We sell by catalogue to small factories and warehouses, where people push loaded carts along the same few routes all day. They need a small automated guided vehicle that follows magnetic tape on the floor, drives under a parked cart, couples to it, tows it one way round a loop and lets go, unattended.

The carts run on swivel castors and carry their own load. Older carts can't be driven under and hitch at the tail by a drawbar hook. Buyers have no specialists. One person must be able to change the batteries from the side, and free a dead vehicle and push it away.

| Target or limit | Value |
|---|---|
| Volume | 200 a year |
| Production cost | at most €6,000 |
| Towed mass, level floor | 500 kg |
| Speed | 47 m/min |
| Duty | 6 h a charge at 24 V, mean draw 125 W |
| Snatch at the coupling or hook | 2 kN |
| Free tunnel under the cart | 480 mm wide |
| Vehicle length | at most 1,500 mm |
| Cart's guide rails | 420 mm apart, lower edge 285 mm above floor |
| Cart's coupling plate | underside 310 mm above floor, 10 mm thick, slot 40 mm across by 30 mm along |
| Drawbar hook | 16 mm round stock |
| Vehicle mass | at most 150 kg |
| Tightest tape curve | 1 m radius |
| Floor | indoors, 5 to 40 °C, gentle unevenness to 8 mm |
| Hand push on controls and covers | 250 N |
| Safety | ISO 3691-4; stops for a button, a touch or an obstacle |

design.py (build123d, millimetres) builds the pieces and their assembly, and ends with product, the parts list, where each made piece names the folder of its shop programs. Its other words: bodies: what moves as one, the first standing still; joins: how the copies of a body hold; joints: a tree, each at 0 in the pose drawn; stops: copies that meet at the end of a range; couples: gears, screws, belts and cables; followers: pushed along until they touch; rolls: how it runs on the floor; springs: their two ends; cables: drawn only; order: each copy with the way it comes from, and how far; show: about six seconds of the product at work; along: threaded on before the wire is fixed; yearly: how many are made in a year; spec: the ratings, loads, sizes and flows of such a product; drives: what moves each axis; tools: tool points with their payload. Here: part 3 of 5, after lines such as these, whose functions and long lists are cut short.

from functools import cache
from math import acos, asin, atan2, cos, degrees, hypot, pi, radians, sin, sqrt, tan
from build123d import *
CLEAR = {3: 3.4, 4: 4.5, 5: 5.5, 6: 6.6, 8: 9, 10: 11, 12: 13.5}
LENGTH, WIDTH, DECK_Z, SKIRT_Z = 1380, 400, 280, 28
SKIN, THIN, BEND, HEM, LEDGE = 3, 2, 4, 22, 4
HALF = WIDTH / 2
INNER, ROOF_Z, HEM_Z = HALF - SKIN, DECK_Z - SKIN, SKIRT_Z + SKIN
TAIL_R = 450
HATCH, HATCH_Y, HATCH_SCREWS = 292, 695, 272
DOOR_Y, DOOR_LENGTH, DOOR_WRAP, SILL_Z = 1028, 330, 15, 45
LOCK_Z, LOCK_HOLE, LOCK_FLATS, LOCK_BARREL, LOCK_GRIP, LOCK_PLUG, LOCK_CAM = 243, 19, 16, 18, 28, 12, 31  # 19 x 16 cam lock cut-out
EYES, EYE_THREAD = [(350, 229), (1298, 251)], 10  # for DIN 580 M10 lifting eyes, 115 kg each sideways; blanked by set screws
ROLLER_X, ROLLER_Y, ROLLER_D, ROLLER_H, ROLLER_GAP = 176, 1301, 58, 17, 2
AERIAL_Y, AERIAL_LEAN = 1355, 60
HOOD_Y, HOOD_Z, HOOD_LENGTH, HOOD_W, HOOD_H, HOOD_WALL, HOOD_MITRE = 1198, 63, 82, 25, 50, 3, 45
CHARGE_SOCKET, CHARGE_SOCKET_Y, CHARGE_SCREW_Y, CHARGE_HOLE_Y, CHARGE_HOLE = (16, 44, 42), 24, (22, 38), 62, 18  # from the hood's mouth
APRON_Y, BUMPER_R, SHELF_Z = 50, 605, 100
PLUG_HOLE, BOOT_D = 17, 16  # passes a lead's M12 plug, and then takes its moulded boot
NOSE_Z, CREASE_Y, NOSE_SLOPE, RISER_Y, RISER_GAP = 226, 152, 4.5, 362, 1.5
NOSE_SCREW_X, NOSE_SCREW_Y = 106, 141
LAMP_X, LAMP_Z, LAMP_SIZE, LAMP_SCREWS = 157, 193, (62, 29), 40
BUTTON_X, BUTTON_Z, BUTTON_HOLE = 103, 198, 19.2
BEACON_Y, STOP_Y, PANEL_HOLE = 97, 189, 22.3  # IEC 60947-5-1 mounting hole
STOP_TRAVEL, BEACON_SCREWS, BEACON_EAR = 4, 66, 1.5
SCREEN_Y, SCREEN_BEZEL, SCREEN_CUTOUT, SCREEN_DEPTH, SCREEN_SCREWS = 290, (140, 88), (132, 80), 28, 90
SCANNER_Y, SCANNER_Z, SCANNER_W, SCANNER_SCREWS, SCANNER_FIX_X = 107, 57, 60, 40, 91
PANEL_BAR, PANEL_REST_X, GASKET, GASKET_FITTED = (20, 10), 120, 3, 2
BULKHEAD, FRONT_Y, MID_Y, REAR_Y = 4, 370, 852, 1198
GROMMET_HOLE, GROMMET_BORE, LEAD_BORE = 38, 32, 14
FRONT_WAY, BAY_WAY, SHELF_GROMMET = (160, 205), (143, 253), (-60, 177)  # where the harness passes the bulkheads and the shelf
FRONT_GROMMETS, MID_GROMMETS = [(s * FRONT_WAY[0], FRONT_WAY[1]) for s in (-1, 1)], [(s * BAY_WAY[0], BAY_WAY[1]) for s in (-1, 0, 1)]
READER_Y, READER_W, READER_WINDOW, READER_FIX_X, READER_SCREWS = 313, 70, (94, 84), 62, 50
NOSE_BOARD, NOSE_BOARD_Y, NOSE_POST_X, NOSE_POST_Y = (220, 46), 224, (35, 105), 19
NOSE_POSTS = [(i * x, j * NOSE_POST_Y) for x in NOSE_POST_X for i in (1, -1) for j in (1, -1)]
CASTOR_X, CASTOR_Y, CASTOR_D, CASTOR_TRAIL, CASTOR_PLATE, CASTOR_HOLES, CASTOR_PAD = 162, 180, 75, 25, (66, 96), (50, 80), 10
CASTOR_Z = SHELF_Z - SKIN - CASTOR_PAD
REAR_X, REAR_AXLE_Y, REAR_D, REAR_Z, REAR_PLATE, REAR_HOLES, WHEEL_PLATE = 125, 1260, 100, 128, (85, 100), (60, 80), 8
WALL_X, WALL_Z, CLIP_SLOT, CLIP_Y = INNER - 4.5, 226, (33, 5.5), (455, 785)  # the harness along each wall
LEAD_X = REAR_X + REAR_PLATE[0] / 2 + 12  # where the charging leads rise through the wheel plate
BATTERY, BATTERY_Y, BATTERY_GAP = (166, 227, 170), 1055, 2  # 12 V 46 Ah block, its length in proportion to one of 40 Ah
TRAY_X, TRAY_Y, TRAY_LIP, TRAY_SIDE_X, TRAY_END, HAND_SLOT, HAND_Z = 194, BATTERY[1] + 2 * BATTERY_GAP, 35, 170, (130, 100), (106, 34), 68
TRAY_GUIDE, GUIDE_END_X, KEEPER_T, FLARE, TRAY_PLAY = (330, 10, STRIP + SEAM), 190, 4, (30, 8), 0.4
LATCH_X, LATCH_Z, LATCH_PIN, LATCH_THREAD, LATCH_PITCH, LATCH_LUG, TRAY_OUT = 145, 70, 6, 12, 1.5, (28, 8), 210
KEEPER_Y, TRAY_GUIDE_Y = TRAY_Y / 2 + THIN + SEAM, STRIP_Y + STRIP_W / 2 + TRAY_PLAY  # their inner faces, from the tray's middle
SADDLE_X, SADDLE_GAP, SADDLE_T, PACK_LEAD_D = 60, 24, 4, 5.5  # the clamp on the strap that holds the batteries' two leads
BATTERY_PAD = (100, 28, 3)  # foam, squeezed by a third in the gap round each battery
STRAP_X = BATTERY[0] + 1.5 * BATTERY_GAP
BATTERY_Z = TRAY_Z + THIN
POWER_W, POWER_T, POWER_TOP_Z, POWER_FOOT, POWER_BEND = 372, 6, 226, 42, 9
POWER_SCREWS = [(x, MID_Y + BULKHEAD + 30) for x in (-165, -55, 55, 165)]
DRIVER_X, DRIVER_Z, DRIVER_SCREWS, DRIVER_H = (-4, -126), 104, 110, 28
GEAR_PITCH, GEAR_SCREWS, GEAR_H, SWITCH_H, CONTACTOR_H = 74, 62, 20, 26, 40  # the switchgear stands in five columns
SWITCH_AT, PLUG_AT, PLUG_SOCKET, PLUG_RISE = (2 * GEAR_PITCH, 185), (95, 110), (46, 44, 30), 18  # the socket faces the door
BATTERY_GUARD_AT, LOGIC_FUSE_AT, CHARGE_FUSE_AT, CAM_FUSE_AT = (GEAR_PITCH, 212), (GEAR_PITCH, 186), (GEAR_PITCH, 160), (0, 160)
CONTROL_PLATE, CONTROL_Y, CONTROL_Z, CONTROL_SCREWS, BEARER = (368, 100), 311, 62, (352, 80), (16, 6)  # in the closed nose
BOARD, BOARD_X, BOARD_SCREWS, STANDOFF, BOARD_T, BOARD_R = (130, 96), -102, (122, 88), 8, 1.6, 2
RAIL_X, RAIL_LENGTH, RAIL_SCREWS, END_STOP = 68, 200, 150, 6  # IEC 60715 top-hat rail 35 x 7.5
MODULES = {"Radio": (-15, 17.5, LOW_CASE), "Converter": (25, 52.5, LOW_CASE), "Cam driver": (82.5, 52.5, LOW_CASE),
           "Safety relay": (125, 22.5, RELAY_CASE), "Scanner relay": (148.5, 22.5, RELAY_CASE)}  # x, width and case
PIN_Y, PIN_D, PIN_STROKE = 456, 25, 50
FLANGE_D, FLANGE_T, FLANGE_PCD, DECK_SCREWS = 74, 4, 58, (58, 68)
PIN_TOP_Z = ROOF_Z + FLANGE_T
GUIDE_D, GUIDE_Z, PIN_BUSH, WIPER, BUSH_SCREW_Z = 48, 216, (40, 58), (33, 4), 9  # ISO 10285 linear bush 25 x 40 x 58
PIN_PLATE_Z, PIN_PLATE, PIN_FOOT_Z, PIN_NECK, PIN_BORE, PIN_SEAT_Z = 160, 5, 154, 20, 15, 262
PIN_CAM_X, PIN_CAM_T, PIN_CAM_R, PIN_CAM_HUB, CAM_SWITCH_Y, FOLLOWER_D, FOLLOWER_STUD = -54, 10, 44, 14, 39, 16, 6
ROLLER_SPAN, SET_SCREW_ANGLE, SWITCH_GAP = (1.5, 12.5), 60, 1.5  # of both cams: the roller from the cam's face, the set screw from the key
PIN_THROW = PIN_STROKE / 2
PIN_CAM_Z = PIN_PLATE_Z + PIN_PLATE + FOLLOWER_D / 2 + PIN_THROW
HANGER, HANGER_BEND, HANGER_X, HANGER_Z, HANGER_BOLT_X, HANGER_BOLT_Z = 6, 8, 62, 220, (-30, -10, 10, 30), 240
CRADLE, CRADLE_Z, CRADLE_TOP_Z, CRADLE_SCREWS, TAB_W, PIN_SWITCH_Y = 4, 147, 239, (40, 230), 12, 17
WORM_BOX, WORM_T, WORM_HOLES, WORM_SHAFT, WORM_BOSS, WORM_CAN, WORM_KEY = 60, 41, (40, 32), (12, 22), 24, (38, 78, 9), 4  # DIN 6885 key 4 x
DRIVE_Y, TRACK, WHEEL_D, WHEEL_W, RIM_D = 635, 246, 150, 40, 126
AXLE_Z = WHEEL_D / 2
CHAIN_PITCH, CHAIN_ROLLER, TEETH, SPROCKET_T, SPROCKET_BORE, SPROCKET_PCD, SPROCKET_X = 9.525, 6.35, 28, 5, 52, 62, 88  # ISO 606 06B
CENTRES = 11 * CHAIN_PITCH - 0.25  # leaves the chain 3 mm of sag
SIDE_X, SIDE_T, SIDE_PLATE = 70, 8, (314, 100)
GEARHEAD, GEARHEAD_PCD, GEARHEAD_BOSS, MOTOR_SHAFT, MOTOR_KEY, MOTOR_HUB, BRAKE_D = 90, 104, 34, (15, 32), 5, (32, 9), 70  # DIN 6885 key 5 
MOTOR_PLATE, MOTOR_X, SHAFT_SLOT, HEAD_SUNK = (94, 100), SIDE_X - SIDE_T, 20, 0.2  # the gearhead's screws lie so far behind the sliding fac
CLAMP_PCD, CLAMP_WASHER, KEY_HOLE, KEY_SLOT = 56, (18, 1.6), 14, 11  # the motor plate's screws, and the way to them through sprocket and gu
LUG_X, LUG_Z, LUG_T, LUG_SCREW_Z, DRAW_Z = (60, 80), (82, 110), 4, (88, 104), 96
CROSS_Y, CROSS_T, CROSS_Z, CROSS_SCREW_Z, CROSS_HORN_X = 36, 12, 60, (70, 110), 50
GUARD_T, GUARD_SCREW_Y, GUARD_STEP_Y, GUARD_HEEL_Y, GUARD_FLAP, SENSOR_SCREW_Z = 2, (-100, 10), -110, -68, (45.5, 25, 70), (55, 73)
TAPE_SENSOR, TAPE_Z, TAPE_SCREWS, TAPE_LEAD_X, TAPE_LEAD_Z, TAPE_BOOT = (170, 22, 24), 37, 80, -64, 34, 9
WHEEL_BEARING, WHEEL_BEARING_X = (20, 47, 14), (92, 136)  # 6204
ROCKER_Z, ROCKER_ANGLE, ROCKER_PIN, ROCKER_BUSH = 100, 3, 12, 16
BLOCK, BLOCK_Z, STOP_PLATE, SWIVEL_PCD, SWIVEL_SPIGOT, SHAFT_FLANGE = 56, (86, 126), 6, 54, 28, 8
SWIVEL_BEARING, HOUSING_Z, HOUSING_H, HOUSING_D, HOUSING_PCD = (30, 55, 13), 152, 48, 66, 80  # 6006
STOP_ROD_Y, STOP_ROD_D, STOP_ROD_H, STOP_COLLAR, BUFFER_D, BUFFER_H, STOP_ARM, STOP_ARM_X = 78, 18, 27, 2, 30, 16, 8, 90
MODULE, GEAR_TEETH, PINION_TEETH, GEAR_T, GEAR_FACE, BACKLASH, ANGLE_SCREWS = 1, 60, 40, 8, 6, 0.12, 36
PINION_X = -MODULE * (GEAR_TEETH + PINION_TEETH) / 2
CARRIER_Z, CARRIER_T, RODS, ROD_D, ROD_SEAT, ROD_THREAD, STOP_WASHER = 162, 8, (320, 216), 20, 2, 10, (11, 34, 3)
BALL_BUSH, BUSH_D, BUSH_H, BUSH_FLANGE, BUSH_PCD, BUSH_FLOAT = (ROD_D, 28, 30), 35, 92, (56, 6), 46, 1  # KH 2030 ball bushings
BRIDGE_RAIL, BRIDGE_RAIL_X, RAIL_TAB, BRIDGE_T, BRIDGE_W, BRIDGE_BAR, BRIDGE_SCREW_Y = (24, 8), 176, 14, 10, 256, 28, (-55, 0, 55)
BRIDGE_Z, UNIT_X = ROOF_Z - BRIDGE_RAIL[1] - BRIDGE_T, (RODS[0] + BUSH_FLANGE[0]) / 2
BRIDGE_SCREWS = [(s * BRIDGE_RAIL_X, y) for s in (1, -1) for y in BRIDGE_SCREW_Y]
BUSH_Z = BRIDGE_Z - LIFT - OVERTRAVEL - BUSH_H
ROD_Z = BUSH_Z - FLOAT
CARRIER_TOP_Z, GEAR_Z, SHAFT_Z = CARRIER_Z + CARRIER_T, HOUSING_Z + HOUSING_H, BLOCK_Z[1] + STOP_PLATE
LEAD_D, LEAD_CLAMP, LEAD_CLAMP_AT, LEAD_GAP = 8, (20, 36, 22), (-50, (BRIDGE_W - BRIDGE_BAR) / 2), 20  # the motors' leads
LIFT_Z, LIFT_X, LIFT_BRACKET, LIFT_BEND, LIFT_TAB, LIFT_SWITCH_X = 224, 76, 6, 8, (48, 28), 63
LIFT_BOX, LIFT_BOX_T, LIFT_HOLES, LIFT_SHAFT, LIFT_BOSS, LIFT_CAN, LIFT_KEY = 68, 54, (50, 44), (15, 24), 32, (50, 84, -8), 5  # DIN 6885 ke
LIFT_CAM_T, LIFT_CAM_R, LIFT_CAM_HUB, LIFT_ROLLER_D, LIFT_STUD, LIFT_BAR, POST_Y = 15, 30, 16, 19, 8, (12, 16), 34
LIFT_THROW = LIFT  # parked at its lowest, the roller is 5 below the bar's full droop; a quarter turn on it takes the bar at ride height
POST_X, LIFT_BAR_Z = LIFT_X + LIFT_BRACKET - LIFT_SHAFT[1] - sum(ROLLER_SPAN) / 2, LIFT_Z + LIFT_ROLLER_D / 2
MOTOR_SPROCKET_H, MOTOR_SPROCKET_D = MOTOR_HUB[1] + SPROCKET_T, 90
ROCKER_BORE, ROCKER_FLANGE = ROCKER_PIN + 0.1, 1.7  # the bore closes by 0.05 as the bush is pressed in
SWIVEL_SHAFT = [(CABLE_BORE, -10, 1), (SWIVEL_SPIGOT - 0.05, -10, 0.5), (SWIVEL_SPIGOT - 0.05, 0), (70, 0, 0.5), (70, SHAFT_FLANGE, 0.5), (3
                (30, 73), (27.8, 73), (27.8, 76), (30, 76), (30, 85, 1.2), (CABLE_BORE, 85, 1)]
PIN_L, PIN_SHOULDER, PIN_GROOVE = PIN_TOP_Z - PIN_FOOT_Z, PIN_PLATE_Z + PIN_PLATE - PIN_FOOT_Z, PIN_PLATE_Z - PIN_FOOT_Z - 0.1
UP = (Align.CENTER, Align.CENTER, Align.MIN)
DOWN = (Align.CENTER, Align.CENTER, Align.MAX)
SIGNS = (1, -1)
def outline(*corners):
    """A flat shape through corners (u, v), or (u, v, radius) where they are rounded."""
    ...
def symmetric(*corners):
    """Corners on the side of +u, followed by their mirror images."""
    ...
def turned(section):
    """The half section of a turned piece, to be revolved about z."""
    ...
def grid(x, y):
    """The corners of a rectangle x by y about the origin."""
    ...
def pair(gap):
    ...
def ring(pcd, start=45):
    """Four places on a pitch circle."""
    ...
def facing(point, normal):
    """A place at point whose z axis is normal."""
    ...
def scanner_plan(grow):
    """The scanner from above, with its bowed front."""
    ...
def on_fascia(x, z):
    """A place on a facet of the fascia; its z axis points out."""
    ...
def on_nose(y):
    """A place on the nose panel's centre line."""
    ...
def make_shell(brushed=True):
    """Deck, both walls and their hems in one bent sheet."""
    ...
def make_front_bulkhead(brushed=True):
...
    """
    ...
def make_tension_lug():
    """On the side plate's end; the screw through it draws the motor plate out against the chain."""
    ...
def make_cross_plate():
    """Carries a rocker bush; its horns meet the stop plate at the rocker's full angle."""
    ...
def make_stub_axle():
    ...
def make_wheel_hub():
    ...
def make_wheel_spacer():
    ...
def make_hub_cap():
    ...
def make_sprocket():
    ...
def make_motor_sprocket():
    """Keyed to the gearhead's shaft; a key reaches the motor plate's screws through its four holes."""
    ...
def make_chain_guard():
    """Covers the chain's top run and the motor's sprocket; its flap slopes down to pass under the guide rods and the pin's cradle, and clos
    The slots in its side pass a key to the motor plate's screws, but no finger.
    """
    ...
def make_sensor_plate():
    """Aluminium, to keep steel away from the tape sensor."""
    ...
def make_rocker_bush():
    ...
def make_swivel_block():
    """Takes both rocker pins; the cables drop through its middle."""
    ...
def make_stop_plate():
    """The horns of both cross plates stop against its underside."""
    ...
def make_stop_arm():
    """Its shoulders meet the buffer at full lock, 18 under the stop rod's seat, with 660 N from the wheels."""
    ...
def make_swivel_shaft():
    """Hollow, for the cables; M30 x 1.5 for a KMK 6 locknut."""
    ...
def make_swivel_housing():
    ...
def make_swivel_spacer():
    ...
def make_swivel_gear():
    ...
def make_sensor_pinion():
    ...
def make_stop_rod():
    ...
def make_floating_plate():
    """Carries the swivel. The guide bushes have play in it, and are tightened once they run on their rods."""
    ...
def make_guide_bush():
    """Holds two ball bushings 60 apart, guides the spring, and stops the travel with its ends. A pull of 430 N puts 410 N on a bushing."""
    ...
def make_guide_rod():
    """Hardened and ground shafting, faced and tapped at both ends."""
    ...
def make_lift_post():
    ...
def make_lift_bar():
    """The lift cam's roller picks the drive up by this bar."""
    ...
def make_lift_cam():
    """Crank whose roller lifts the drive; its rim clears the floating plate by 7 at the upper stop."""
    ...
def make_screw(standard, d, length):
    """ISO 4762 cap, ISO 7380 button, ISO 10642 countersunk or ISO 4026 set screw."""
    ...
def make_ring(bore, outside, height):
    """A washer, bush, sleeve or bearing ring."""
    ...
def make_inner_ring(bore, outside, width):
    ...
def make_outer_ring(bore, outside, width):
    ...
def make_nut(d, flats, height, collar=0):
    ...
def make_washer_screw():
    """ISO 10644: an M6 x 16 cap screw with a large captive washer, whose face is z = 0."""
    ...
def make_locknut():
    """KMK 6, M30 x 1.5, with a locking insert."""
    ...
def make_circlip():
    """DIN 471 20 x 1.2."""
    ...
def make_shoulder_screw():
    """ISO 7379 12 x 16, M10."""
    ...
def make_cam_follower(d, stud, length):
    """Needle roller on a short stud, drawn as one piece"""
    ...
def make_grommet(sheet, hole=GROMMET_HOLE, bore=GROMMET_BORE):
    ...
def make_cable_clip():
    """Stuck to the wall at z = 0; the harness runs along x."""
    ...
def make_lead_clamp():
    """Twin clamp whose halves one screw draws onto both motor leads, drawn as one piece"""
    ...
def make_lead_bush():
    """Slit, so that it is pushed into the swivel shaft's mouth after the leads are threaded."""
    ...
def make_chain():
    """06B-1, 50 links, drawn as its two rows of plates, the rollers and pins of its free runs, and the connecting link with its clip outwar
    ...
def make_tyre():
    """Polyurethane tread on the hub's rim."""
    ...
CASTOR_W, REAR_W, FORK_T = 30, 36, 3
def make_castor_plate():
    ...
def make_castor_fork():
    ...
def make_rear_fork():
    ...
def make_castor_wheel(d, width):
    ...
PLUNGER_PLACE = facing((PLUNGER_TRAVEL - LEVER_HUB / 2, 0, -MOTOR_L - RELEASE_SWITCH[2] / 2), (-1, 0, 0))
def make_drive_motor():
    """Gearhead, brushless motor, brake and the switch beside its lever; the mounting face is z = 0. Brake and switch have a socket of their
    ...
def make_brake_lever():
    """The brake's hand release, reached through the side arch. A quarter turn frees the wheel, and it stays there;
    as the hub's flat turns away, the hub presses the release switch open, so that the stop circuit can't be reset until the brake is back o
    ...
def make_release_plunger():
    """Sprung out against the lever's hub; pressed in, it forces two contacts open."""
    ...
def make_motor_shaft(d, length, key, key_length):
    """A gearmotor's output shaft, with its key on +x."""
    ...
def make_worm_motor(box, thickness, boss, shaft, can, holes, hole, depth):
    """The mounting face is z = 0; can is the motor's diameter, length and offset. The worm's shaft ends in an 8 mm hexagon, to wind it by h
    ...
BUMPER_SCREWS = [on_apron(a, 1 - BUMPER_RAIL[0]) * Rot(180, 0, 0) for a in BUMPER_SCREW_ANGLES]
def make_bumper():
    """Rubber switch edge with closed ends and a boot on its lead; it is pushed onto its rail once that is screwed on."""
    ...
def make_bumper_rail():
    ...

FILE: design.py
def make_scanner_base():
    with BuildPart() as base:
        extrude(scanner_plan(0), amount=SHELF_Z + 3 - SCANNER_Z)
        with Locations(pair(SCANNER_SCREWS)):
            Hole(4 / 2, 8)
    return base.part


def make_scanner_hood():
    with BuildPart() as hood:
        extrude(scanner_plan(-1.5), amount=3)
        revolve(turned([(0, 3), (50, 3), (46, 40, 2), (0, 40)]), Axis.Z)
    return hood.part


LEDS, LED_D = [(x, 0) for x in (-10, 0, 10)], 7


def make_lamp_base():
    """A flat plate in front, the lead's boot behind."""
    with BuildPart() as base:
        with BuildSketch():
            RectangleRounded(*LAMP_SIZE, 12)
        extrude(amount=4.5)
        Cylinder(BOOT_D / 2, 2 * THIN, align=DOWN)
        with Locations(pair(LAMP_SCREWS)):
            Hole(4 / 2)
    return base.part


def make_lamp_lens():
    """A dome over each LED, and a well over each screw."""
    with BuildPart() as lens:
        with BuildSketch():
            RectangleRounded(LAMP_SIZE[0] - 4, LAMP_SIZE[1] - 4, 10)
        extrude(amount=3)
        fillet(lens.edges().group_by(Axis.Z)[-1], 2)
        with Locations(LEDS):
            Cylinder(LED_D / 2, 4.5, align=UP)
        fillet(lens.edges().group_by(Axis.Z)[-1], 1.4)
        with Locations([(x, y, 3) for x, y in pair(LAMP_SCREWS)]):
            Hole(8 / 2, 2)
    return lens.part


def make_push_button():
    """19 mm vandal-proof button, M19 x 1."""
    with BuildPart() as button:
        revolve(turned([(0, -28), (16, -28), (16, -14), (19, -14), (19, 0), (23, 0), (23, 2, 1), (16, 2), (16, 1), (15, 1), (15, 2.5, 0.5), (0, 2.5)]), Axis.Z)
    return button.part


def make_beacon_base():
    """The lens screws onto its rim, round the tower of LEDs."""
    with BuildPart() as base:
        revolve(turned([(0, -14), (22, -14), (22, 0), (56, 0), (56, 2.5, 0.5), (47, 2.5), (47, 7, 0.5), (20, 7), (20, 21, 2), (0, 21)]), Axis.Z)
        with BuildSketch():
            SlotCenterToCenter(BEACON_SCREWS, 8)
        extrude(amount=BEACON_EAR)
        with Locations(pair(BEACON_SCREWS)):
            Hole(CLEAR[3] / 2)
    return base.part


def make_beacon_lens():
    """Clear dome with Fresnel ribs and upright flutes."""
    ribs = [(d - k, z + 7 * k) for k in range(2) for d, z in ((53, 7), (52, 7))]
    with BuildPart() as lens:
        revolve(turned([(47, 0), (53, 0), *ribs, (50, 22), (46, 26), (30, 27.5), (28, 31), (0, 32), (0, 25), (42, 24), (47, 19)]), Axis.Z)
        with Locations((0, 0, 3)):
            with PolarLocations(27.2, 18, 10):
                Cylinder(2, 20, align=UP, mode=Mode.SUBTRACT)
    return lens.part


def make_stop_collar():
    with BuildPart() as collar:
        revolve(turned([(PANEL_HOLE, 0), (65, 0, 1), (66, 30, 1), (59, 30, 0.5), (57, 2), (PANEL_HOLE, 2)]), Axis.Z)
    return collar.part


def make_stop_body():
    with BuildPart() as body:
        revolve(turned([(0, -14), (22, -14), (22, 2), (29, 2), (29, 14, 1), (12.1, 14), (12.1, 0), (0, 0)]), Axis.Z)
    return body.part


def make_stop_head():
    with BuildPart() as head:
        with BuildSketch(Plane.XZ):
            with BuildLine():
                Polyline((0, 34), (0, STOP_TRAVEL), (6, STOP_TRAVEL), (6, 21), (18, 21), (20, 24), (20, 29))
                ThreePointArc((20, 29), (11, 32.6), (0, 34))
            make_face()
        revolve(axis=Axis.Z)
    return head.part


def make_stop_contacts():
    """Ring nut and two normally closed contacts."""
    with BuildPart() as block:
        Cylinder(15, 14, align=DOWN)
        with Locations((0, 0, -14)):
            Box(40, 30, 30, align=DOWN)
        Hole(22 / 2, 13)
    return block.part


def make_screen():
    with BuildPart() as screen:
        with BuildSketch():
            RectangleRounded(*SCREEN_BEZEL, 3)
        extrude(amount=BEZEL_T)
        chamfer(screen.edges().group_by(Axis.Z)[-1], 1.5)
        for z, size in ((DISPLAY_Z + 1, DISPLAY), (BEZEL_T, BEZEL_MOUTH)):  # the bezel slopes in to the display
            with BuildSketch(Plane.XY.offset(z)):
                Rectangle(*size)
        loft(mode=Mode.SUBTRACT)
        with Locations((0, 0, DISPLAY_Z)):
            Box(*DISPLAY, 1, align=UP, mode=Mode.SUBTRACT)
        with Locations([(x, y, BEZEL_T) for x, y in STATUS_LAMPS]):
            Hole(3.5 / 2, 0.8)
        Box(SCREEN_CUTOUT[0] - 1, SCREEN_CUTOUT[1] - 1, SCREEN_DEPTH, align=DOWN)
        with Locations([(x, y, -SCREEN_DEPTH) for x, y in pair(SCREEN_SCREWS)]):
            Hole(4 / 2, 8)
    return screen.part


DISPLAY, DISPLAY_Z, BEZEL_T, BEZEL_MOUTH, STATUS_LAMPS = (96, 54), 0.5, 3.5, (110, 68), [(61, y) for y in (-14, 0, 14)]


def make_screen_gasket():
    """Comes with the screen"""
    with BuildPart() as gasket:
        with BuildSketch():
            RectangleRounded(*SCREEN_BEZEL, 3)
            Rectangle(*SCREEN_CUTOUT, mode=Mode.SUBTRACT)
        extrude(amount=GASKET)
    return gasket.part


def make_display():
    with BuildPart() as display:
        Box(*DISPLAY, 0.6, align=UP)
    return display.part


def make_aerial():
    """Its whip leans back over the tail."""
    with BuildPart() as aerial:
        revolve(turned([(0, -9), (6, -9), (6, 0), (18, 0), (16, 4), (8, 5), (7, 8, 1), (0, 8)]), Axis.Z)
        with Locations(Pos(0, 0, 5) * Rot(-AERIAL_LEAN, 0, 0)):
            Cone(2.5, 1.2, 27, align=UP)
    return aerial.part


def make_door_lock():
    """The cam lock's housing: M19 x 1, with two flats."""
    with BuildPart() as lock:
        Cylinder(LOCK_HOLE / 2, LOCK_BARREL, align=DOWN)
        Box(LOCK_FLATS, LOCK_HOLE + 1, LOCK_BARREL, align=DOWN, mode=Mode.INTERSECT)
        revolve(turned([(0, 0), (23, 0), (23, 3, 1), (0, 3)]), Axis.Z)
        Hole(LOCK_PLUG / 2 + 0.05)
    return lock.part


def make_lock_cam():
    """The lock's plug and cam, which the key turns."""
    with BuildPart() as cam:
        with BuildSketch(Plane.XY.offset(-LOCK_GRIP)):
            with Locations((0, (LOCK_CAM - LOCK_PLUG / 2) / 2)):
                SlotOverall(LOCK_CAM + LOCK_PLUG / 2, LOCK_PLUG, rotation=90)
        extrude(amount=-3)
        with Locations((0, 0, 3)):
            Cylinder(LOCK_PLUG / 2, LOCK_GRIP + 3, align=DOWN)
            Box(2, 9, 6, mode=Mode.SUBTRACT)
    return cam.part


# ---- Bought: electrics inside

PLUG_H = 8
DRIVER_PORTS = {"plus": (-36, 26), "minus": (-36, -26), "plus on": (36, 26), "minus on": (36, -26), "motor": (0, 26), "bus": (14, -4), "bus on": (-14, -4)}
POLES = {"left": (-14, 0), "right": (14, 0)}
CONTACTOR_PORTS = {"in": (-14, -8), "out": (14, -8), "mirror": (-9, 12), "coil": (9, 12)}
RELAY_PORTS = {"out": (-14, -10), "coil minus": (0, -10), "in": (14, -10), "coil plus": (-14, 10), "signal": (0, 10), "interlock": (14, 10)}
BATTERY_GUARD_PORTS, TIMER_PORTS = [dict(zip(names, [(x, 0) for x in (-19.5, -6.5, 6.5, 19.5)])) for names in (("out", "in", "minus", "alarm"), ("in", "out", "delayed", "coil"))]
SOCKET_PORTS, SWITCH_PORTS = {"plus": (14, -10), "minus": (-14, -10)}, {"in": (-14, -16), "out": (14, -16)}
TERMINAL, POST, FUSE_REACH = (55, 75), (16, 4), 40  # a battery's posts, from its middle; the terminal fuse's outlet, from the post


def make_device(width, depth, height, screws, ports, screw=4):
    """A housing with an ear at each end, and a keyed plug in each of its sockets."""
    with BuildPart() as device:
        with BuildSketch():
            RectangleRounded(width, depth, 3)
        extrude(amount=height)
        with BuildSketch():
            RectangleRounded(screws + 9, min(depth, 30), 2)
        extrude(amount=3)
        with Locations([(x, y, height) for x, y in ports]):
            Cylinder(6, PLUG_H, align=UP)
        with Locations(pair(screws)):
            Hole(CLEAR[screw] / 2)
    return device.part


def make_fuse():
    return make_device(50, 22, GEAR_H, GEAR_SCREWS, POLES.values())


def make_main_switch():
    with BuildPart() as switch:
        add(make_device(50, 50, SWITCH_H, GEAR_SCREWS, SWITCH_PORTS.values()))
        with Locations((0, 8, SWITCH_H)):
            Cylinder(14, 5, align=UP)
            Box(30, 7, 18, align=UP)
    return switch.part


def make_battery_plug():
    """The half on the batteries' leads, held in the socket by its contact springs; the loop on its side is its handle."""
    with BuildPart() as plug:
        Box(40, 16, 30, align=UP)
        Box(34.06, 12.06, 10, align=DOWN)
        with Locations([(x, y, 30) for x, y in POLES.values()]):
            Cylinder(5, 4, align=UP)
        with BuildSketch(Plane.XY.offset(18)):
            with Locations((0, -19)):
                RectangleRounded(40, 34, 8)
                RectangleRounded(30, 22, 4, mode=Mode.SUBTRACT)
        extrude(amount=8)
    return plug.part


PLUG_MOUTH = Pos(0, PLUG_SOCKET[1] / 2, PLUG_RISE) * Rot(-90, 0, 0)


def make_battery_socket():
    """Its mouth is on the side of +y."""
    with BuildPart() as socket:
        add(make_device(*PLUG_SOCKET, GEAR_SCREWS, SOCKET_PORTS.values()))
        with Locations(PLUG_MOUTH):
            Box(34, 12, 10, align=DOWN, mode=Mode.SUBTRACT)
    return socket.part


CHARGE_TAPS = [(0, y - CHARGE_SOCKET_Y) for y in CHARGE_SCREW_Y]


def make_charge_socket():
    """Two-pole 50 A housing with a switch that the plug works; its mouth faces -y, and it stands on z = 0."""
    with BuildPart() as socket:
        Box(*CHARGE_SOCKET, align=UP)
        chamfer(socket.edges().filter_by(Axis.Y), 1)
        with Locations([(0, -CHARGE_SOCKET[1] / 2, CHARGE_SOCKET[2] / 2 + s * 8.5) for s in SIGNS]):
            Box(12, 24, 14, mode=Mode.SUBTRACT)
        with Locations(CHARGE_TAPS):
            Hole(4 / 2, 10)
    return socket.part


def make_battery():
    """The plus post, on the side of -y, is tapped M6; the minus post is drawn with its lug and screw"""
    with BuildPart() as battery:
        Box(*BATTERY, align=UP)
        fillet(battery.edges().filter_by(Axis.Z), 5)
        chamfer(battery.edges().group_by(Axis.Z)[-1] + battery.edges().group_by(Axis.Z)[0], 2)
        with Locations([(TERMINAL[0], s * TERMINAL[1], BATTERY[2]) for s in SIGNS]):
            Cylinder(POST[0] / 2, POST[1], align=UP)
        with Locations((TERMINAL[0], -TERMINAL[1], BATTERY[2] + POST[1])):
            Hole(6 / 2, 10)
    return battery.part


def make_terminal_fuse():
    """A cube fuse in an insulated holder that is screwed onto a battery's plus post, whose top is z = 0; the lead leaves toward -x."""
    with BuildPart() as fuse:
        Cylinder(12, 9, align=UP)
        with Locations((-FUSE_REACH / 2, 0, -POST[1] + 0.5)):
            Box(22, 22, 16, align=UP)
        with Locations((-FUSE_REACH, 0, POST[1])):
            Cylinder(4.5, FUSE_REACH / 2, rotation=(0, 90, 0), align=UP)
        with Locations((0, 0, 3)):
            Cylinder(7, 10, align=UP, mode=Mode.SUBTRACT)
        Hole(CLEAR[6] / 2)
    return fuse.part


def make_battery_pad():
    with BuildPart() as pad:
        Box(*BATTERY_PAD, align=UP)
    return pad.part


def make_rail():
    with BuildPart() as rail:
        section = outline(*symmetric((13.5, 0), (13.5, 6.5), (17.5, 6.5), (17.5, 7.5), (12.5, 7.5), (12.5, 1)))
        extrude(Plane.YZ * section, amount=RAIL_LENGTH / 2, both=True)
        with Locations(pair(RAIL_SCREWS)):
            Hole(CLEAR[4] / 2)
    return rail.part

def make_rail_module(width, case, buttons=()):
    """A housing that clips on the rail; terminals on both shoulders."""
    length, shoulder, top = case
    with BuildPart() as module:
        section = outline(*symmetric((0, 7.5), (17.6, 7.5), (17.6, 6.4), (17, 6.4), (17.6, 3), (length / 2, 3), (length / 2, shoulder), (length / 4, shoulder), (length / 4, top)))
        extrude(Plane.YZ * section, amount=width / 2, both=True)
        for x, y in buttons:
            with Locations((x, y, top)):
                Cylinder(5, 2, align=UP)
    return module.part


def make_limit_switch(nut):
    """Inductive, M8 x 1; its face is z = 0, and its locknut stands nut behind it."""
    with BuildPart() as switch:
        Cylinder(4, 30, align=UP)
        with BuildSketch(Plane.XY.offset(nut)):
            RegularPolygon(6.5, 6, major_radius=False)
        extrude(amount=4)
    return switch.part


def make_angle_sensor():
    with BuildPart() as sensor:
        with BuildSketch():
            SlotCenterToCenter(ANGLE_SCREWS, 8, rotation=90)
        extrude(amount=3)
        Cylinder(12, GEAR_Z + 1 - CARRIER_TOP_Z, align=UP)
        with Locations((0, 0, GEAR_Z + 1 - CARRIER_TOP_Z)):
            Hole(6.1 / 2, 10)
        with Locations([(0, s * ANGLE_SCREWS / 2) for s in SIGNS]):
            Hole(CLEAR[3] / 2)
    return sensor.part


def make_tape_sensor():
    with BuildPart() as sensor:
        Box(TAPE_SENSOR[0], TAPE_SENSOR[2], TAPE_SENSOR[1], align=UP)
        chamfer(sensor.edges().group_by(Axis.Z)[-1], 2)
        with Locations((TAPE_LEAD_X, TAPE_LEAD_Z - TAPE_Z)):
            Cylinder(TAPE_BOOT / 2, 2 * SKIN, align=DOWN)
        with Locations(pair(TAPE_SCREWS)):
            Hole(CLEAR[4] / 2)
    return sensor.part


def make_tag_reader():
    with BuildPart() as reader:
        with BuildSketch():
            RectangleRounded(READER_W, READER_W, 6)
        extrude(amount=-14)
        Cylinder(BOOT_D / 2, SKIN, align=UP)
        with Locations(pair(READER_SCREWS)):
            Hole(4 / 2, 8)
    return reader.part


# ---- Where things stand

TO_X, FROM_X = Plane.YZ.location, Rot(0, 0, 180) * Plane.YZ.location  # z along +x or -x; y stays up
UPRIGHT, FLIP = Plane.XZ.location, Rot(180, 0, 0)  # z along -y; z down
KEY_UP = Rot(0, 0, 90)  # both cams stand at their lowest
DRIVE = Pos(0, DRIVE_Y, 0)
SIDES, SIDE_NAMES = [DRIVE, DRIVE * Rot(0, 0, 180)], ("left", "right")  # the left side's motor lies ahead of the axle, the right side's behind it
PIN = Pos(0, PIN_Y, 0)
BOW = Pos(0, BUMPER_R, 0)
CASTORS = [Pos(s * CASTOR_X, CASTOR_Y, CASTOR_Z) for s in SIGNS]
REAR_CASTORS = [Pos(s * REAR_X, REAR_AXLE_Y, REAR_Z) for s in SIGNS]
ROLLERS = [Pos(s * ROLLER_X, ROLLER_Y, DECK_Z) for s in SIGNS]
LAMPS, BUTTONS = [on_fascia(s * LAMP_X, LAMP_Z) for s in SIGNS], [on_fascia(s * BUTTON_X, BUTTON_Z) for s in SIGNS]
EYE_PLACES = [facing((s * HALF, y, z), (s, 0, 0)) for y, z in EYES for s in SIGNS]
ROD_PLACES = [DRIVE * Pos(x, y) for x, y in grid(*RODS)]
PIN_MOTOR = PIN * Pos(-HANGER_X - CRADLE, 0, PIN_CAM_Z) * TO_X
PIN_CAM = PIN * Pos(PIN_CAM_X, 0, PIN_CAM_Z) * TO_X * KEY_UP
CAM_SWITCH, CAM_SWITCH_NUT = PIN * Pos(PIN_CAM_X - SWITCH_GAP, -CAM_SWITCH_Y, PIN_CAM_Z) * FROM_X, HANGER_X + CRADLE + PIN_CAM_X - SWITCH_GAP
PIN_SWITCHES, PIN_SWITCH_NUT = [PIN * Pos(HANGER_X - 2, PIN_SWITCH_Y, z) * TO_X for z in PIN_SWITCH_Z], CRADLE + 2
LIFT_MOTOR = DRIVE * Pos(LIFT_X + LIFT_BRACKET, 0, LIFT_Z) * FROM_X
LIFT_CASE = LIFT_MOTOR * Rot(0, 0, 180)
LIFT_CAM = LIFT_MOTOR * Pos(0, 0, LIFT_SHAFT[1] - LIFT_CAM_T) * KEY_UP
LIFT_SWITCH, LIFT_SWITCH_NUT = DRIVE * Pos(LIFT_SWITCH_X, -LIFT_CAM_R - SWITCH_GAP, LIFT_Z) * UPRIGHT, LIFT_TAB[0] + LIFT_BRACKET - LIFT_CAM_R - SWITCH_GAP
BRIDGE = DRIVE * Pos(0, 0, BRIDGE_Z)
PINION = DRIVE * Pos(PINION_X, 0, GEAR_Z + 2) * Rot(0, 0, 180 / PINION_TEETH)
SENSOR_PLATE = DRIVE * Pos(0, -SIDE_PLATE[0] / 2, 0) * UPRIGHT
LUGS = [side * Pos(0, -SIDE_PLATE[0] / 2, 0) * UPRIGHT for side in SIDES]
SCREEN_PLACE = on_nose(SCREEN_Y) * Pos(0, 0, GASKET_FITTED)
READER = Pos(0, READER_Y, HEM_Z + SKIN)
CONTROL = Pos(0, CONTROL_Y, CONTROL_Z + THIN)
BOARD_PLACE = CONTROL * Pos(BOARD_X, 0, STANDOFF - THIN)
POWER = Pos(0, BAY_Y[0] + POWER_T, 0)
NOSE_BOARD_PLACE = Pos(0, NOSE_BOARD_Y, SHELF_Z - SKIN + STANDOFF)
BATTERIES = [Pos(s * (BATTERY[0] + BATTERY_GAP) / 2, BATTERY_Y, BATTERY_Z) * Rot(0, 0, 90 - 90 * s) for s in SIGNS]
PLUS_POSTS, MINUS_POSTS = [[place * Pos(TERMINAL[0], s * TERMINAL[1], BATTERY[2] + POST[1]) for place in BATTERIES] for s in (-1, 1)]
BAY = Pos(0, BATTERY_Y, BATTERY_Z)
SADDLE = BAY * Pos(SADDLE_X, 0, BATTERY[2] + THIN)
PAD_PLACES = [*[BAY * Plane((i * STRAP_X / 2, j * TRAY_Y / 2, TRAY_LIP / 2), (1, 0, 0), (0, -j, 0)).location for i in SIGNS for j in SIGNS],
              *[BAY * Plane((x, 0, BATTERY[2] / 2), (0, 0, 1), (-x, 0, 0)).location for x in (STRAP_X, -STRAP_X, BATTERY_GAP / 2)]]
CHARGE = Pos(HALF + HOOD_W / 2, HOOD_Y + CHARGE_SOCKET_Y, HOOD_Z - HOOD_H / 2 + HOOD_WALL)
LOCK = Pos(HALF, DOOR_Y, LOCK_Z) * TO_X
LATCH = Pos(LATCH_X, BATTERY_Y - KEEPER_Y - 1.5, LATCH_Z) * UPRIGHT


def on_axle(x, motor=False):
    """On each side's wheel or motor axis, x from the middle; z points out."""
    return [side * Pos(x, -CENTRES * motor, AXLE_Z) * TO_X for side in SIDES]


def on_power_plate(x, z):
    return POWER * Plane((x, 0, z), (-1, 0, 0), (0, 1, 0)).location


def spread(places, spots, then=Location()):
    """A place at each of the spots of each of the places."""
    return [place * Pos(*spot) * then for place in places for spot in spots]


MOTORS, PLUG_PLACE = on_axle(MOTOR_X, motor=True), on_power_plate(*PLUG_AT) * Rot(0, 0, 90)
MOTOR_SPROCKETS = on_axle(SPROCKET_X - MOTOR_HUB[1], motor=True)


if __name__ == "__main__":
    cap, button, sunk, grub = [lambda d, length, standard=standard: make_screw(standard, d, length) for standard in (4762, 7380, 10642, 4026)]
    each = lambda piece, places: [place * piece for place in places]
    module = lambda name, *buttons: CONTROL * Pos(MODULES[name][0], 0) * make_rail_module(*MODULES[name][1:], buttons)
    assembly = Compound(children=[
        Location() * make_shell(),  # Shell-1
        Pos(0, FRONT_Y + BULKHEAD, 0) * UPRIGHT * make_front_bulkhead(),  # Front bulkhead-1
        *each(make_bay_bulkhead(), [Pos(0, y + BULKHEAD, 0) * UPRIGHT for y in (MID_Y, REAR_Y)]),  # Bay bulkhead
        Location() * make_shelf(),  # Shelf-1
        BOW * make_apron(),  # Apron-1
        Pos(0, LENGTH - TAIL_R, 0) * Rot(0, 0, 180) * make_tail_wall(),  # Tail wall-1
        Location() * make_recess_wall(),  # Recess wall-1
        Location() * make_fascia(),  # Fascia-1
        Pos(0, NOSE_SCREW_Y, NOSE_Z - THIN) * make_panel_bar(),  # Panel bar-1
        *each(make_panel_rest(), [Pos(s * PANEL_REST_X, FRONT_Y, 0) * TO_X for s in SIGNS]),  # Panel rest
        *each(make_castor_pad(), CASTORS),  # Castor pad
        Pos(0, READER_Y, HEM_Z) * make_nose_floor(),  # Nose floor-1
        Pos(0, HATCH_Y, ROOF_Z - LEDGE) * make_hatch_ledge(),  # Hatch ledge-1
        *each(make_bridge_rail(), spread([BRIDGE * Pos(0, 0, BRIDGE_T)], pair(2 * BRIDGE_RAIL_X))),  # Bridge rail
        *each(make_control_bearer(), [Pos(s * CONTROL_SCREWS[0] / 2, CONTROL_Y, CONTROL_Z) for s in SIGNS]),  # Control bearer
        Pos(0, BATTERY_Y, SILL_Z) * make_battery_floor(),  # Battery floor-1
        *each(make_tray_guide(), [Pos(TRAY_GUIDE[0] / 2 - GUIDE_END_X, BATTERY_Y + s * (TRAY_GUIDE_Y + TRAY_GUIDE[1] / 2), SILL_Z) for s in SIGNS]),  # Tray guide
        *each(make_tray_keeper(), [Pos(0, BATTERY_Y + s * KEEPER_Y, SILL_Z + TRAY_GUIDE[2] + KEEPER_T / 2) * Rot(90 - 90 * s, 0, 0) for s in SIGNS]),  # Tray keeper
        LATCH * make_latch_lug(),  # Latch lug-1
        Pos(0, DOOR_Y, 0) * make_door_header(),  # Door header-1
        Pos(0, REAR_AXLE_Y, REAR_Z) * make_wheel_plate(),  # Wheel plate-1
        Pos(HALF + HOOD_W / 2, HOOD_Y, HOOD_Z) * make_socket_hood(),  # Socket hood-1
        *each(make_eye_nut(), [Pos(s * INNER, y, z) * way for y, z in EYES for s, way in zip(SIGNS, (FROM_X, TO_X))]),  # Eye nut
        *each(grub(EYE_THREAD, 12), EYE_PLACES),  # Blanking screw
        *each(make_grommet(BULKHEAD), [Pos(x, y + BULKHEAD, z) * UPRIGHT for y, spots in ((FRONT_Y, FRONT_GROMMETS), (MID_Y, MID_GROMMETS), (REAR_Y, MID_GROMMETS)) for x, z in spots]),  # Grommet
        Pos(*SHELF_GROMMET, SHELF_Z - SKIN) * make_grommet(SKIN),  # Shelf grommet-1
        Pos(LEAD_X, HOOD_Y + CHARGE_HOLE_Y, REAR_Z) * make_grommet(WHEEL_PLATE, CHARGE_HOLE, LEAD_BORE),  # Lead grommet-1
        Pos(INNER, HOOD_Y + CHARGE_HOLE_Y, HOOD_Z) * TO_X * make_grommet(SKIN + HOOD_WALL, CHARGE_HOLE, LEAD_BORE),  # Wall grommet-1
        *each(make_cable_clip(), [place for y in CLIP_Y for place in (Pos(INNER, y, WALL_Z) * FROM_X, Pos(-INNER, y, WALL_Z) * TO_X)]),  # Cable clip

        Pos(0, HATCH_Y, DECK_Z) * make_hatch(),  # Hatch-1
        *each(sunk(4, 8), spread([Pos(0, HATCH_Y, DECK_Z)], grid(HATCH_SCREWS, HATCH_SCREWS))),  # Hatch screw
        Pos(0, DOOR_Y, 0) * make_door(),  # Door-1
        *each(make_door_tongue(), [Pos(INNER, DOOR_Y + s * TONGUE_Y, SILL_Z) * FROM_X for s in SIGNS]),  # Door tongue
        LOCK * make_door_lock(),  # Door lock-1
        LOCK * make_lock_cam(),  # Lock cam-1
        LOCK * Pos(0, 0, -SKIN) * FLIP * make_nut(LOCK_HOLE, 22, 3),  # Lock nut-1
        *each(make_roller_stud(), ROLLERS),  # Roller stud
        *each(make_inner_ring(15, 35, 11), spread(ROLLERS, [(0, 0, ROLLER_GAP + 1)])),  # Roller bearing inner
        *each(make_outer_ring(15, 35, 11), spread(ROLLERS, [(0, 0, ROLLER_GAP + 1)])),  # Roller bearing outer
        *each(make_guide_roller(), spread(ROLLERS, [(0, 0, ROLLER_GAP)])),  # Guide roller
        *each(cap(8, 16), spread(ROLLERS, [(0, 0, -SKIN)], FLIP)),  # Roller screw
        Pos(0, AERIAL_Y, DECK_Z) * make_aerial(),  # Aerial-1
        Pos(0, AERIAL_Y, ROOF_Z) * FLIP * make_nut(6, 10, 5.2),  # Aerial nut-1
        CHARGE * make_charge_socket(),  # Charge socket-1
        *each(sunk(4, 10), spread([CHARGE * Pos(0, 0, -HOOD_WALL)], CHARGE_TAPS, FLIP)),  # Socket screw

        *each(make_castor_plate(), CASTORS),  # Castor plate
        *each(make_castor_fork(), CASTORS),  # Castor fork
        *each(make_castor_wheel(CASTOR_D, CASTOR_W), spread(CASTORS, [(0, CASTOR_TRAIL, CASTOR_D / 2 - CASTOR_Z)], TO_X)),  # Castor wheel
        *each(button(8, 12), spread(CASTORS, grid(*CASTOR_HOLES), Pos(0, 0, -3) * FLIP)),  # Castor screw
        *each(make_rear_fork(), REAR_CASTORS),  # Rear fork
        *each(make_castor_wheel(REAR_D, REAR_W), spread(REAR_CASTORS, [(0, 0, REAR_D / 2 - REAR_Z)], TO_X)),  # Rear wheel
        *each(cap(8, 12), spread(REAR_CASTORS, grid(*REAR_HOLES), Pos(0, 0, -4) * FLIP)),  # Rear castor screw

        BOW * make_bumper(),  # Bumper-1
        BOW * make_bumper_rail(),  # Bumper rail-1
        *each(sunk(5, 12), [BOW * place for place in BUMPER_SCREWS]),  # Bumper screw
        Pos(0, SCANNER_Y, SCANNER_Z) * make_scanner_bracket(),  # Scanner bracket-1
        Pos(0, SCANNER_Y, SCANNER_Z) * make_scanner_base(),  # Scanner base-1
        Pos(0, SCANNER_Y, SHELF_Z + 3) * make_scanner_hood(),  # Scanner hood-1
        *each(button(4, 8), spread([Pos(0, SCANNER_Y, SCANNER_Z - THIN)], pair(SCANNER_SCREWS), FLIP)),  # Scanner screw
        *each(button(3, 5), spread([Pos(0, SCANNER_Y, SHELF_Z - SKIN - THIN)], pair(2 * SCANNER_FIX_X), FLIP)),  # Bracket screw
        *each(make_lamp_base(), LAMPS),  # Lamp base
        *each(make_lamp_lens(), spread(LAMPS, [(0, 0, 4.5)])),  # Lamp lens
        *each(button(4, 6), spread(LAMPS, pair(LAMP_SCREWS), Pos(0, 0, -THIN) * FLIP)),  # Lamp screw
        *each(make_push_button(), BUTTONS),  # Push button
        *each(make_nut(19, 22, 3), spread(BUTTONS, [(0, 0, -THIN)], FLIP)),  # Button nut
        Location() * make_nose_panel(),  # Nose panel-1
        *each(button(4, 8), spread([Pos(0, NOSE_SCREW_Y, NOSE_Z)], pair(2 * NOSE_SCREW_X))),  # Panel screw
        on_nose(BEACON_Y) * make_beacon_base(),  # Beacon base-1
        on_nose(BEACON_Y) * Pos(0, 0, 2.5) * make_beacon_lens(),  # Beacon lens-1
        on_nose(BEACON_Y) * Pos(0, 0, -THIN - 7) * make_nut(22, 30, 7),  # Beacon nut-1
        *each(button(3, 5), spread([on_nose(BEACON_Y) * Pos(0, 0, BEACON_EAR)], pair(BEACON_SCREWS))),  # Beacon screw
        on_nose(STOP_Y) * make_stop_collar(),  # Stop collar-1
        on_nose(STOP_Y) * make_stop_body(),  # Stop button-1
        on_nose(STOP_Y) * make_stop_head(),  # Stop head-1
        on_nose(STOP_Y) * Pos(0, 0, -THIN) * make_stop_contacts(),  # Stop contacts-1
        on_nose(SCREEN_Y) * make_screen_gasket(),  # Screen gasket-1
        SCREEN_PLACE * make_screen(),  # Screen-1
        SCREEN_PLACE * Pos(0, 0, DISPLAY_Z) * make_display(),  # Display-1
        SCREEN_PLACE * Pos(0, 0, -SCREEN_DEPTH) * make_screen_clamp(),  # Screen clamp-1
        *each(button(4, 8), spread([SCREEN_PLACE * Pos(0, 0, -SCREEN_DEPTH - THIN)], pair(SCREEN_SCREWS), FLIP)),  # Screen screw
        *each(make_ring(3, 4.2, STANDOFF), spread([NOSE_BOARD_PLACE * Pos(0, 0, -STANDOFF)], NOSE_POSTS)),  # Shelf standoff
        NOSE_BOARD_PLACE * make_nose_board(),  # Nose board-1
        *each(button(3, 6), spread([NOSE_BOARD_PLACE * Pos(0, 0, BOARD_T)], NOSE_POSTS)),  # Nose board screw
        READER * make_reader_plate(),  # Reader plate-1
        READER * make_tag_reader(),  # Tag reader-1
        *each(button(4, 8), spread([READER * Pos(0, 0, SKIN)], pair(READER_SCREWS))),  # Reader screw
        *each(button(3, 6), spread([READER * Pos(0, 0, SKIN)], pair(2 * READER_FIX_X))),  # Reader plate screw

        PIN * make_pin_hanger(),  # Pin hanger-1
        PIN * make_pin_cradle(),  # Pin cradle-1
        *each(button(6, 10), [PIN * facing((i * (HANGER_X + CRADLE), j * CRADLE_SCREWS[0], CRADLE_SCREWS[1]), (i, 0, 0)) for i in SIGNS for j in SIGNS]),  # Cradle screw
        *each(button(6, 10), [Pos(x, FRONT_Y, HANGER_BOLT_Z) * UPRIGHT for x in HANGER_BOLT_X]),  # Hanger bolt
        *each(sunk(4, 10), spread([PIN * Pos(0, 0, DECK_Z)], grid(*DECK_SCREWS))),  # Deck screw
        PIN * Pos(0, 0, GUIDE_Z) * make_pin_flange(),  # Pin flange-1
        *each(sunk(5, 10), spread([PIN * Pos(0, 0, PIN_TOP_Z)], ring(FLANGE_PCD, 0))),  # Flange screw
        PIN * Pos(0, 0, GUIDE_Z) * make_ring(PIN_D, *PIN_BUSH),  # Linear bush-1
        PIN * facing((PIN_BUSH[0] / 2 + 4, 0, GUIDE_Z + BUSH_SCREW_Z), (1, 0, 0)) * grub(4, 4),  # Bush set screw-1
        PIN * Pos(0, 0, GUIDE_Z + PIN_BUSH[1]) * make_ring(PIN_D, *WIPER),  # Wiper-1
        PIN * Pos(0, 0, PIN_FOOT_Z) * make_tow_pin(),  # Tow pin-1
        PIN * Pos(0, 0, PIN_PLATE_Z) * make_pin_plate(),  # Pin plate-1
        PIN * Pos(0, 0, PIN_FOOT_Z + PIN_GROOVE - 1.2) * make_circlip(),  # Circlip-1
        PIN * Pos(0, 0, CRADLE_Z + CRADLE) * make_pin_spring(),  # Pin spring-1
        PIN * Pos(0, 0, CRADLE_Z + CRADLE) * make_spring_rod(),  # Spring rod-1
        PIN * Pos(0, 0, CRADLE_Z) * FLIP * sunk(5, 12),  # Rod screw-1
        PIN_MOTOR * make_worm_motor(WORM_BOX, WORM_T, WORM_BOSS, WORM_SHAFT, WORM_CAN, WORM_HOLES, CLEAR[4], WORM_T),  # Pin motor-1
        PIN_MOTOR * KEY_UP * make_motor_shaft(*WORM_SHAFT, WORM_KEY, PIN_CAM_T - 1),  # Pin motor shaft-1
        *each(cap(4, 45), spread([PIN_MOTOR], grid(*WORM_HOLES), Pos(0, 0, -WORM_T) * FLIP)),  # Pin motor screw
        PIN_CAM * make_pin_cam(),  # Pin cam-1
        PIN_CAM * Pos(-PIN_THROW, 0, PIN_CAM_T) * make_cam_follower(FOLLOWER_D, FOLLOWER_STUD, PIN_CAM_T),  # Cam follower-1
        PIN_CAM * set_screw_place(-1, WORM_SHAFT[0] / 2 + 6, PIN_CAM_T) * grub(4, 6),  # Cam set screw-1
        *each(make_limit_switch(PIN_SWITCH_NUT), PIN_SWITCHES),  # Pin switch
        CAM_SWITCH * make_limit_switch(CAM_SWITCH_NUT),  # Cam switch-1

        BRIDGE * make_bridge(),  # Bridge-1
        *each(sunk(6, 16), spread([BRIDGE], BRIDGE_SCREWS, FLIP)),  # Bridge screw
        BRIDGE * Pos(*LEAD_CLAMP_AT) * make_lead_clamp(),  # Lead clamp-1
        BRIDGE * Pos(*LEAD_CLAMP_AT, BRIDGE_T) * button(5, 30),  # Clamp screw-1
        DRIVE * Pos(0, 0, LIFT_Z) * make_lift_bracket(),  # Lift bracket-1
        LIFT_CASE * make_worm_motor(LIFT_BOX, LIFT_BOX_T, LIFT_BOSS, LIFT_SHAFT, LIFT_CAN, LIFT_HOLES, 6, 14),  # Lift motor-1
        LIFT_MOTOR * KEY_UP * make_motor_shaft(*LIFT_SHAFT, LIFT_KEY, LIFT_CAM_T - 1),  # Lift motor shaft-1
        *each(sunk(6, 16), spread([LIFT_MOTOR], grid(*LIFT_HOLES), Pos(0, 0, LIFT_BRACKET))),  # Lift motor screw
        LIFT_CAM * make_lift_cam(),  # Lift cam-1
        LIFT_CAM * Pos(-LIFT_THROW, 0, LIFT_CAM_T) * make_cam_follower(LIFT_ROLLER_D, LIFT_STUD, LIFT_CAM_T),  # Lift follower-1
        LIFT_CAM * set_screw_place(1, LIFT_SHAFT[0] / 2 + 6, LIFT_CAM_T) * grub(4, 6),  # Cam set screw-2
        LIFT_SWITCH * make_limit_switch(LIFT_SWITCH_NUT),  # Lift switch-1
        *each(make_guide_rod(), spread(ROD_PLACES, [(0, 0, ROD_Z)])),  # Guide rod
        *each(sunk(ROD_THREAD, 25), spread(ROD_PLACES, [(0, 0, BRIDGE_Z + BRIDGE_T)])),  # Guide rod screw
        *each(make_ring(*STOP_WASHER), spread(ROD_PLACES, [(0, 0, ROD_Z - STOP_WASHER[2])])),  # Stop washer
        *each(button(ROD_THREAD, 16), spread(ROD_PLACES, [(0, 0, ROD_Z - STOP_WASHER[2])], FLIP)),  # Stop screw
        *each(make_drive_spring(), spread(ROD_PLACES, [(0, 0, CARRIER_TOP_Z)])),  # Drive spring

        DRIVE * Pos(0, 0, CARRIER_Z) * make_floating_plate(),  # Floating plate-1
        *each(make_guide_bush(), spread(ROD_PLACES, [(0, 0, BUSH_Z)])),  # Guide bush
        *each(make_ring(*BALL_BUSH), spread(ROD_PLACES, [(0, 0, BUSH_Z + 1), (0, 0, BUSH_Z + BUSH_H - 1 - BALL_BUSH[2])])),  # Ball bushing
        *each(cap(5, 14), spread(ROD_PLACES, ring(BUSH_PCD), Pos(0, 0, CARRIER_Z - BUSH_FLANGE[1]) * FLIP)),  # Bush screw
        *each(make_lift_post(), [DRIVE * Pos(POST_X, s * POST_Y, CARRIER_TOP_Z) for s in SIGNS]),  # Lift post
        DRIVE * Pos(POST_X, 0, LIFT_BAR_Z) * make_lift_bar(),  # Lift bar-1
        *each(cap(6, 90), [DRIVE * Pos(POST_X, s * POST_Y, LIFT_BAR_Z + LIFT_BAR[1]) for s in SIGNS]),  # Post screw
        DRIVE * Pos(0, 0, HOUSING_Z) * make_swivel_housing(),  # Swivel housing-1
        *each(cap(6, 16), spread([DRIVE * Pos(0, 0, CARRIER_TOP_Z)], ring(HOUSING_PCD))),  # Housing screw
        DRIVE * Pos(0, STOP_ROD_Y, CARRIER_Z - STOP_ROD_H) * make_stop_rod(),  # Stop rod-1
        DRIVE * Pos(0, STOP_ROD_Y, CARRIER_TOP_Z) * cap(12, 20),  # Stop rod screw-1
        DRIVE * Pos(0, STOP_ROD_Y, CARRIER_Z - STOP_ROD_H + STOP_COLLAR) * make_ring(STOP_ROD_D - 0.4, BUFFER_D, BUFFER_H),  # Stop buffer-1
        *each(make_inner_ring(*SWIVEL_BEARING), [DRIVE * Pos(0, 0, z) for z in (HOUSING_Z, GEAR_Z - SWIVEL_BEARING[2])]),  # Swivel bearing inner
        *each(make_outer_ring(*SWIVEL_BEARING), [DRIVE * Pos(0, 0, z) for z in (HOUSING_Z, GEAR_Z - SWIVEL_BEARING[2])]),  # Swivel bearing outer
        DRIVE * Pos(0, 0, HOUSING_Z + SWIVEL_BEARING[2]) * make_swivel_spacer(),  # Swivel spacer-1
        DRIVE * Pos(0, 0, SHAFT_Z) * make_swivel_shaft(),  # Swivel shaft-1
        DRIVE * Pos(0, 0, SHAFT_Z + SWIVEL_SHAFT[-1][1]) * make_lead_bush(),  # Lead bush-1
        DRIVE * Pos(0, 0, GEAR_Z) * make_swivel_gear(),  # Swivel gear-1
        DRIVE * Pos(0, 0, GEAR_Z + GEAR_T) * make_locknut(),  # Swivel locknut-1
        DRIVE * Pos(PINION_X, 0, CARRIER_TOP_Z) * make_angle_sensor(),  # Angle sensor-1
        PINION * Pos(0, 0, -10.9) * make_ring(0, 6, 24),  # Angle sensor shaft-1
        *each(cap(3, 8), [DRIVE * Pos(PINION_X, s * ANGLE_SCREWS / 2, CARRIER_TOP_Z + 3) for s in SIGNS]),  # Angle sensor screw

        PINION * make_sensor_pinion(),  # Sensor pinion-1
        PINION * facing((-7, 0, 10), (-1, 0, 0)) * grub(3, 4),  # Pinion set screw-1
        DRIVE * Pos(0, 0, BLOCK_Z[1]) * make_stop_plate(),  # Stop plate-1
        DRIVE * Pos(0, 0, BLOCK_Z[1]) * make_swivel_block(),  # Swivel block-1
        DRIVE * Pos(0, 0, SHAFT_Z + SHAFT_FLANGE) * make_stop_arm(),  # Stop arm-1
        *each(sunk(6, 35), spread([DRIVE * Pos(0, 0, SHAFT_Z + SHAFT_FLANGE + STOP_ARM)], ring(SWIVEL_PCD))),  # Shaft screw
        *each(make_shoulder_screw(), [side * Pos(0, -BLOCK / 2 - 16, ROCKER_Z) * UPRIGHT for side in SIDES]),  # Rocker pin

        *each(make_cross_plate(), [side * Pos(0, -CROSS_Y, ROCKER_Z) * UPRIGHT for side in SIDES]),  # Cross plate
        *each(make_rocker_bush(), [side * Pos(0, CROSS_T / 2 + ROCKER_FLANGE - CROSS_Y, ROCKER_Z) * UPRIGHT for side in SIDES]),  # Rocker bush
        *each(make_side_plate(), on_axle(SIDE_X + SIDE_T)),  # Side plate
        *each(make_ring(0, 6, 16), spread(on_axle(SIDE_X - 10), [(s * CROSS_Y, CROSS_DOWEL_Z - AXLE_Z) for s in SIGNS])),  # Frame dowel
        *each(sunk(6, 20), spread(on_axle(SIDE_X + SIDE_T), [(s * CROSS_Y, z - AXLE_Z) for s in SIGNS for z in CROSS_SCREW_Z])),  # Frame screw
        *each(make_drive_motor(), MOTORS),  # Drive motor
        *each(make_motor_shaft(*MOTOR_SHAFT, MOTOR_KEY, MOTOR_SPROCKET_H - 1), MOTORS),  # Drive motor shaft
        *each(make_brake_lever(), MOTORS),  # Brake lever
        *each(make_release_plunger(), [place * PLUNGER_PLACE for place in MOTORS]),  # Release plunger
        *each(make_motor_plate(), MOTORS),  # Motor plate
        *each(sunk(8, 20), spread(MOTORS, ring(GEARHEAD_PCD), Pos(0, 0, SIDE_T - HEAD_SUNK))),  # Gearhead screw
        *each(make_washer_screw(), spread(on_axle(SIDE_X + SIDE_T, motor=True), ring(CLAMP_PCD))),  # Motor plate screw
        *each(make_tension_lug(), LUGS),  # Tension lug
        *each(button(4, 10), spread(LUGS, LUG_SCREWS, Pos(0, 0, LUG_T))),  # Lug screw
        *each(cap(4, 20), spread(LUGS, [DRAW_SCREW], Pos(0, 0, LUG_T))),  # Draw screw
        *each(make_motor_sprocket(), MOTOR_SPROCKETS),  # Motor sprocket
        *each(grub(5, 8), [place * facing((0, MOTOR_SHAFT[0] / 2 + 8, MOTOR_HUB[1] / 2), (0, 1, 0)) for place in MOTOR_SPROCKETS]),  # Hub set screw
        *each(make_sprocket(), on_axle(SPROCKET_X)),  # Sprocket
        *each(cap(5, 16), spread(on_axle(SPROCKET_X), ring(SPROCKET_PCD), FLIP)),  # Wheel sprocket screw
        *each(make_chain(), on_axle(SPROCKET_X)),  # Chain
        *each(make_chain_guard(), [side * Pos(0, 0, AXLE_Z) for side in SIDES]),  # Chain guard
        *each(button(4, 8), spread(SIDES, [(SIDE_X + SIDE_T / 2, y, AXLE_Z + SIDE_PLATE[1] / 2 + GUARD_T) for y in GUARD_SCREW_Y])),  # Guard screw
        *each(make_stub_axle(), on_axle(SIDE_X + SIDE_T)),  # Stub axle
        *each(make_ring(17, 30, 3), on_axle(SIDE_X - 3)),  # Axle washer
        *each(make_nut(16, 24, 14.8, 4.8), spread(on_axle(SIDE_X - 3), [(0, 0)], FLIP)),  # Axle nut
        *each(make_inner_ring(*WHEEL_BEARING), [place for x in WHEEL_BEARING_X for place in on_axle(x)]),  # Wheel bearing inner
        *each(make_outer_ring(*WHEEL_BEARING), [place for x in WHEEL_BEARING_X for place in on_axle(x)]),  # Wheel bearing outer
        *each(make_wheel_spacer(), on_axle(WHEEL_BEARING_X[0] + WHEEL_BEARING[2])),  # Wheel spacer
        *each(make_wheel_hub(), on_axle(SPROCKET_X + 0.5)),  # Wheel hub
        *each(make_tyre(), on_axle((TRACK - WHEEL_W) / 2)),  # Tyre
        *each(make_hub_cap(), on_axle(WHEEL_BEARING_X[1] + WHEEL_BEARING[2])),  # Hub cap
        *each(button(8, 20), on_axle(WHEEL_BEARING_X[1] + WHEEL_BEARING[2] + 5)),  # Cap screw
        SENSOR_PLATE * make_sensor_plate(),  # Sensor plate-1
        *each(sunk(4, 8), spread([SENSOR_PLATE], [(s * (SIDE_X + SIDE_T / 2), z, SKIN) for s in SIGNS for z in SENSOR_SCREW_Z])),  # Sensor plate screw
        SENSOR_PLATE * Pos(0, TAPE_Z, SKIN) * make_tape_sensor(),  # Tape sensor-1
        *each(button(4, 30), spread([SENSOR_PLATE * Pos(0, TAPE_Z)], pair(TAPE_SCREWS), FLIP)),  # Tape sensor screw
        *each(make_nut(4, 7, 3.2, 1.8), spread([SENSOR_PLATE * Pos(0, TAPE_Z, SKIN + TAPE_SENSOR[1])], pair(TAPE_SCREWS))),  # Tape sensor nut

        CONTROL * Pos(0, 0, -THIN) * make_control_plate(),  # Control plate-1
        *each(button(5, 8), spread([CONTROL], grid(*CONTROL_SCREWS))),  # Control plate screw
        *each(make_ring(3, 4.2, STANDOFF), spread([BOARD_PLACE * Pos(0, 0, -STANDOFF)], grid(*BOARD_SCREWS))),  # Standoff
        BOARD_PLACE * make_control_board(),  # Control board-1
        *each(button(3, 6), spread([BOARD_PLACE * Pos(0, 0, BOARD_T)], grid(*BOARD_SCREWS))),  # Board screw
        CONTROL * Pos(RAIL_X, 0) * make_rail(),  # Rail-1
        *each(button(4, 8), spread([CONTROL * Pos(RAIL_X, 0, 1)], pair(RAIL_SCREWS))),  # Rail screw
        *each(make_nut(4, 7, 3.2, 1.8), spread([CONTROL * Pos(RAIL_X, 0, -THIN)], pair(RAIL_SCREWS), FLIP)),  # Rail nut
        module("Radio"),  # Radio-1
        module("Converter"),  # Converter-1
        module("Cam driver", *pair(24)),  # Cam driver-1
        module("Safety relay"),  # Safety relay-1
        module("Scanner relay"),  # Scanner relay-1
        *each(make_rail_module(END_STOP, (46, 25, 35)), spread([CONTROL * Pos(RAIL_X, 0)], pair(RAIL_LENGTH - END_STOP - 4))),  # Rail end clamp
        Location() * make_power_plate(),  # Power plate-1
        *each(cap(4, 10), spread([Pos(0, 0, SILL_Z - SKIN)], POWER_SCREWS, FLIP)),  # Power plate screw
        *each(make_device(100, 80, DRIVER_H, DRIVER_SCREWS, DRIVER_PORTS.values()), [on_power_plate(x, DRIVER_Z) for x in DRIVER_X]),  # Motor driver
        on_power_plate(*BATTERY_GUARD_AT) * make_device(52, 24, GEAR_H, GEAR_SCREWS, BATTERY_GUARD_PORTS.values()),  # Battery guard-1
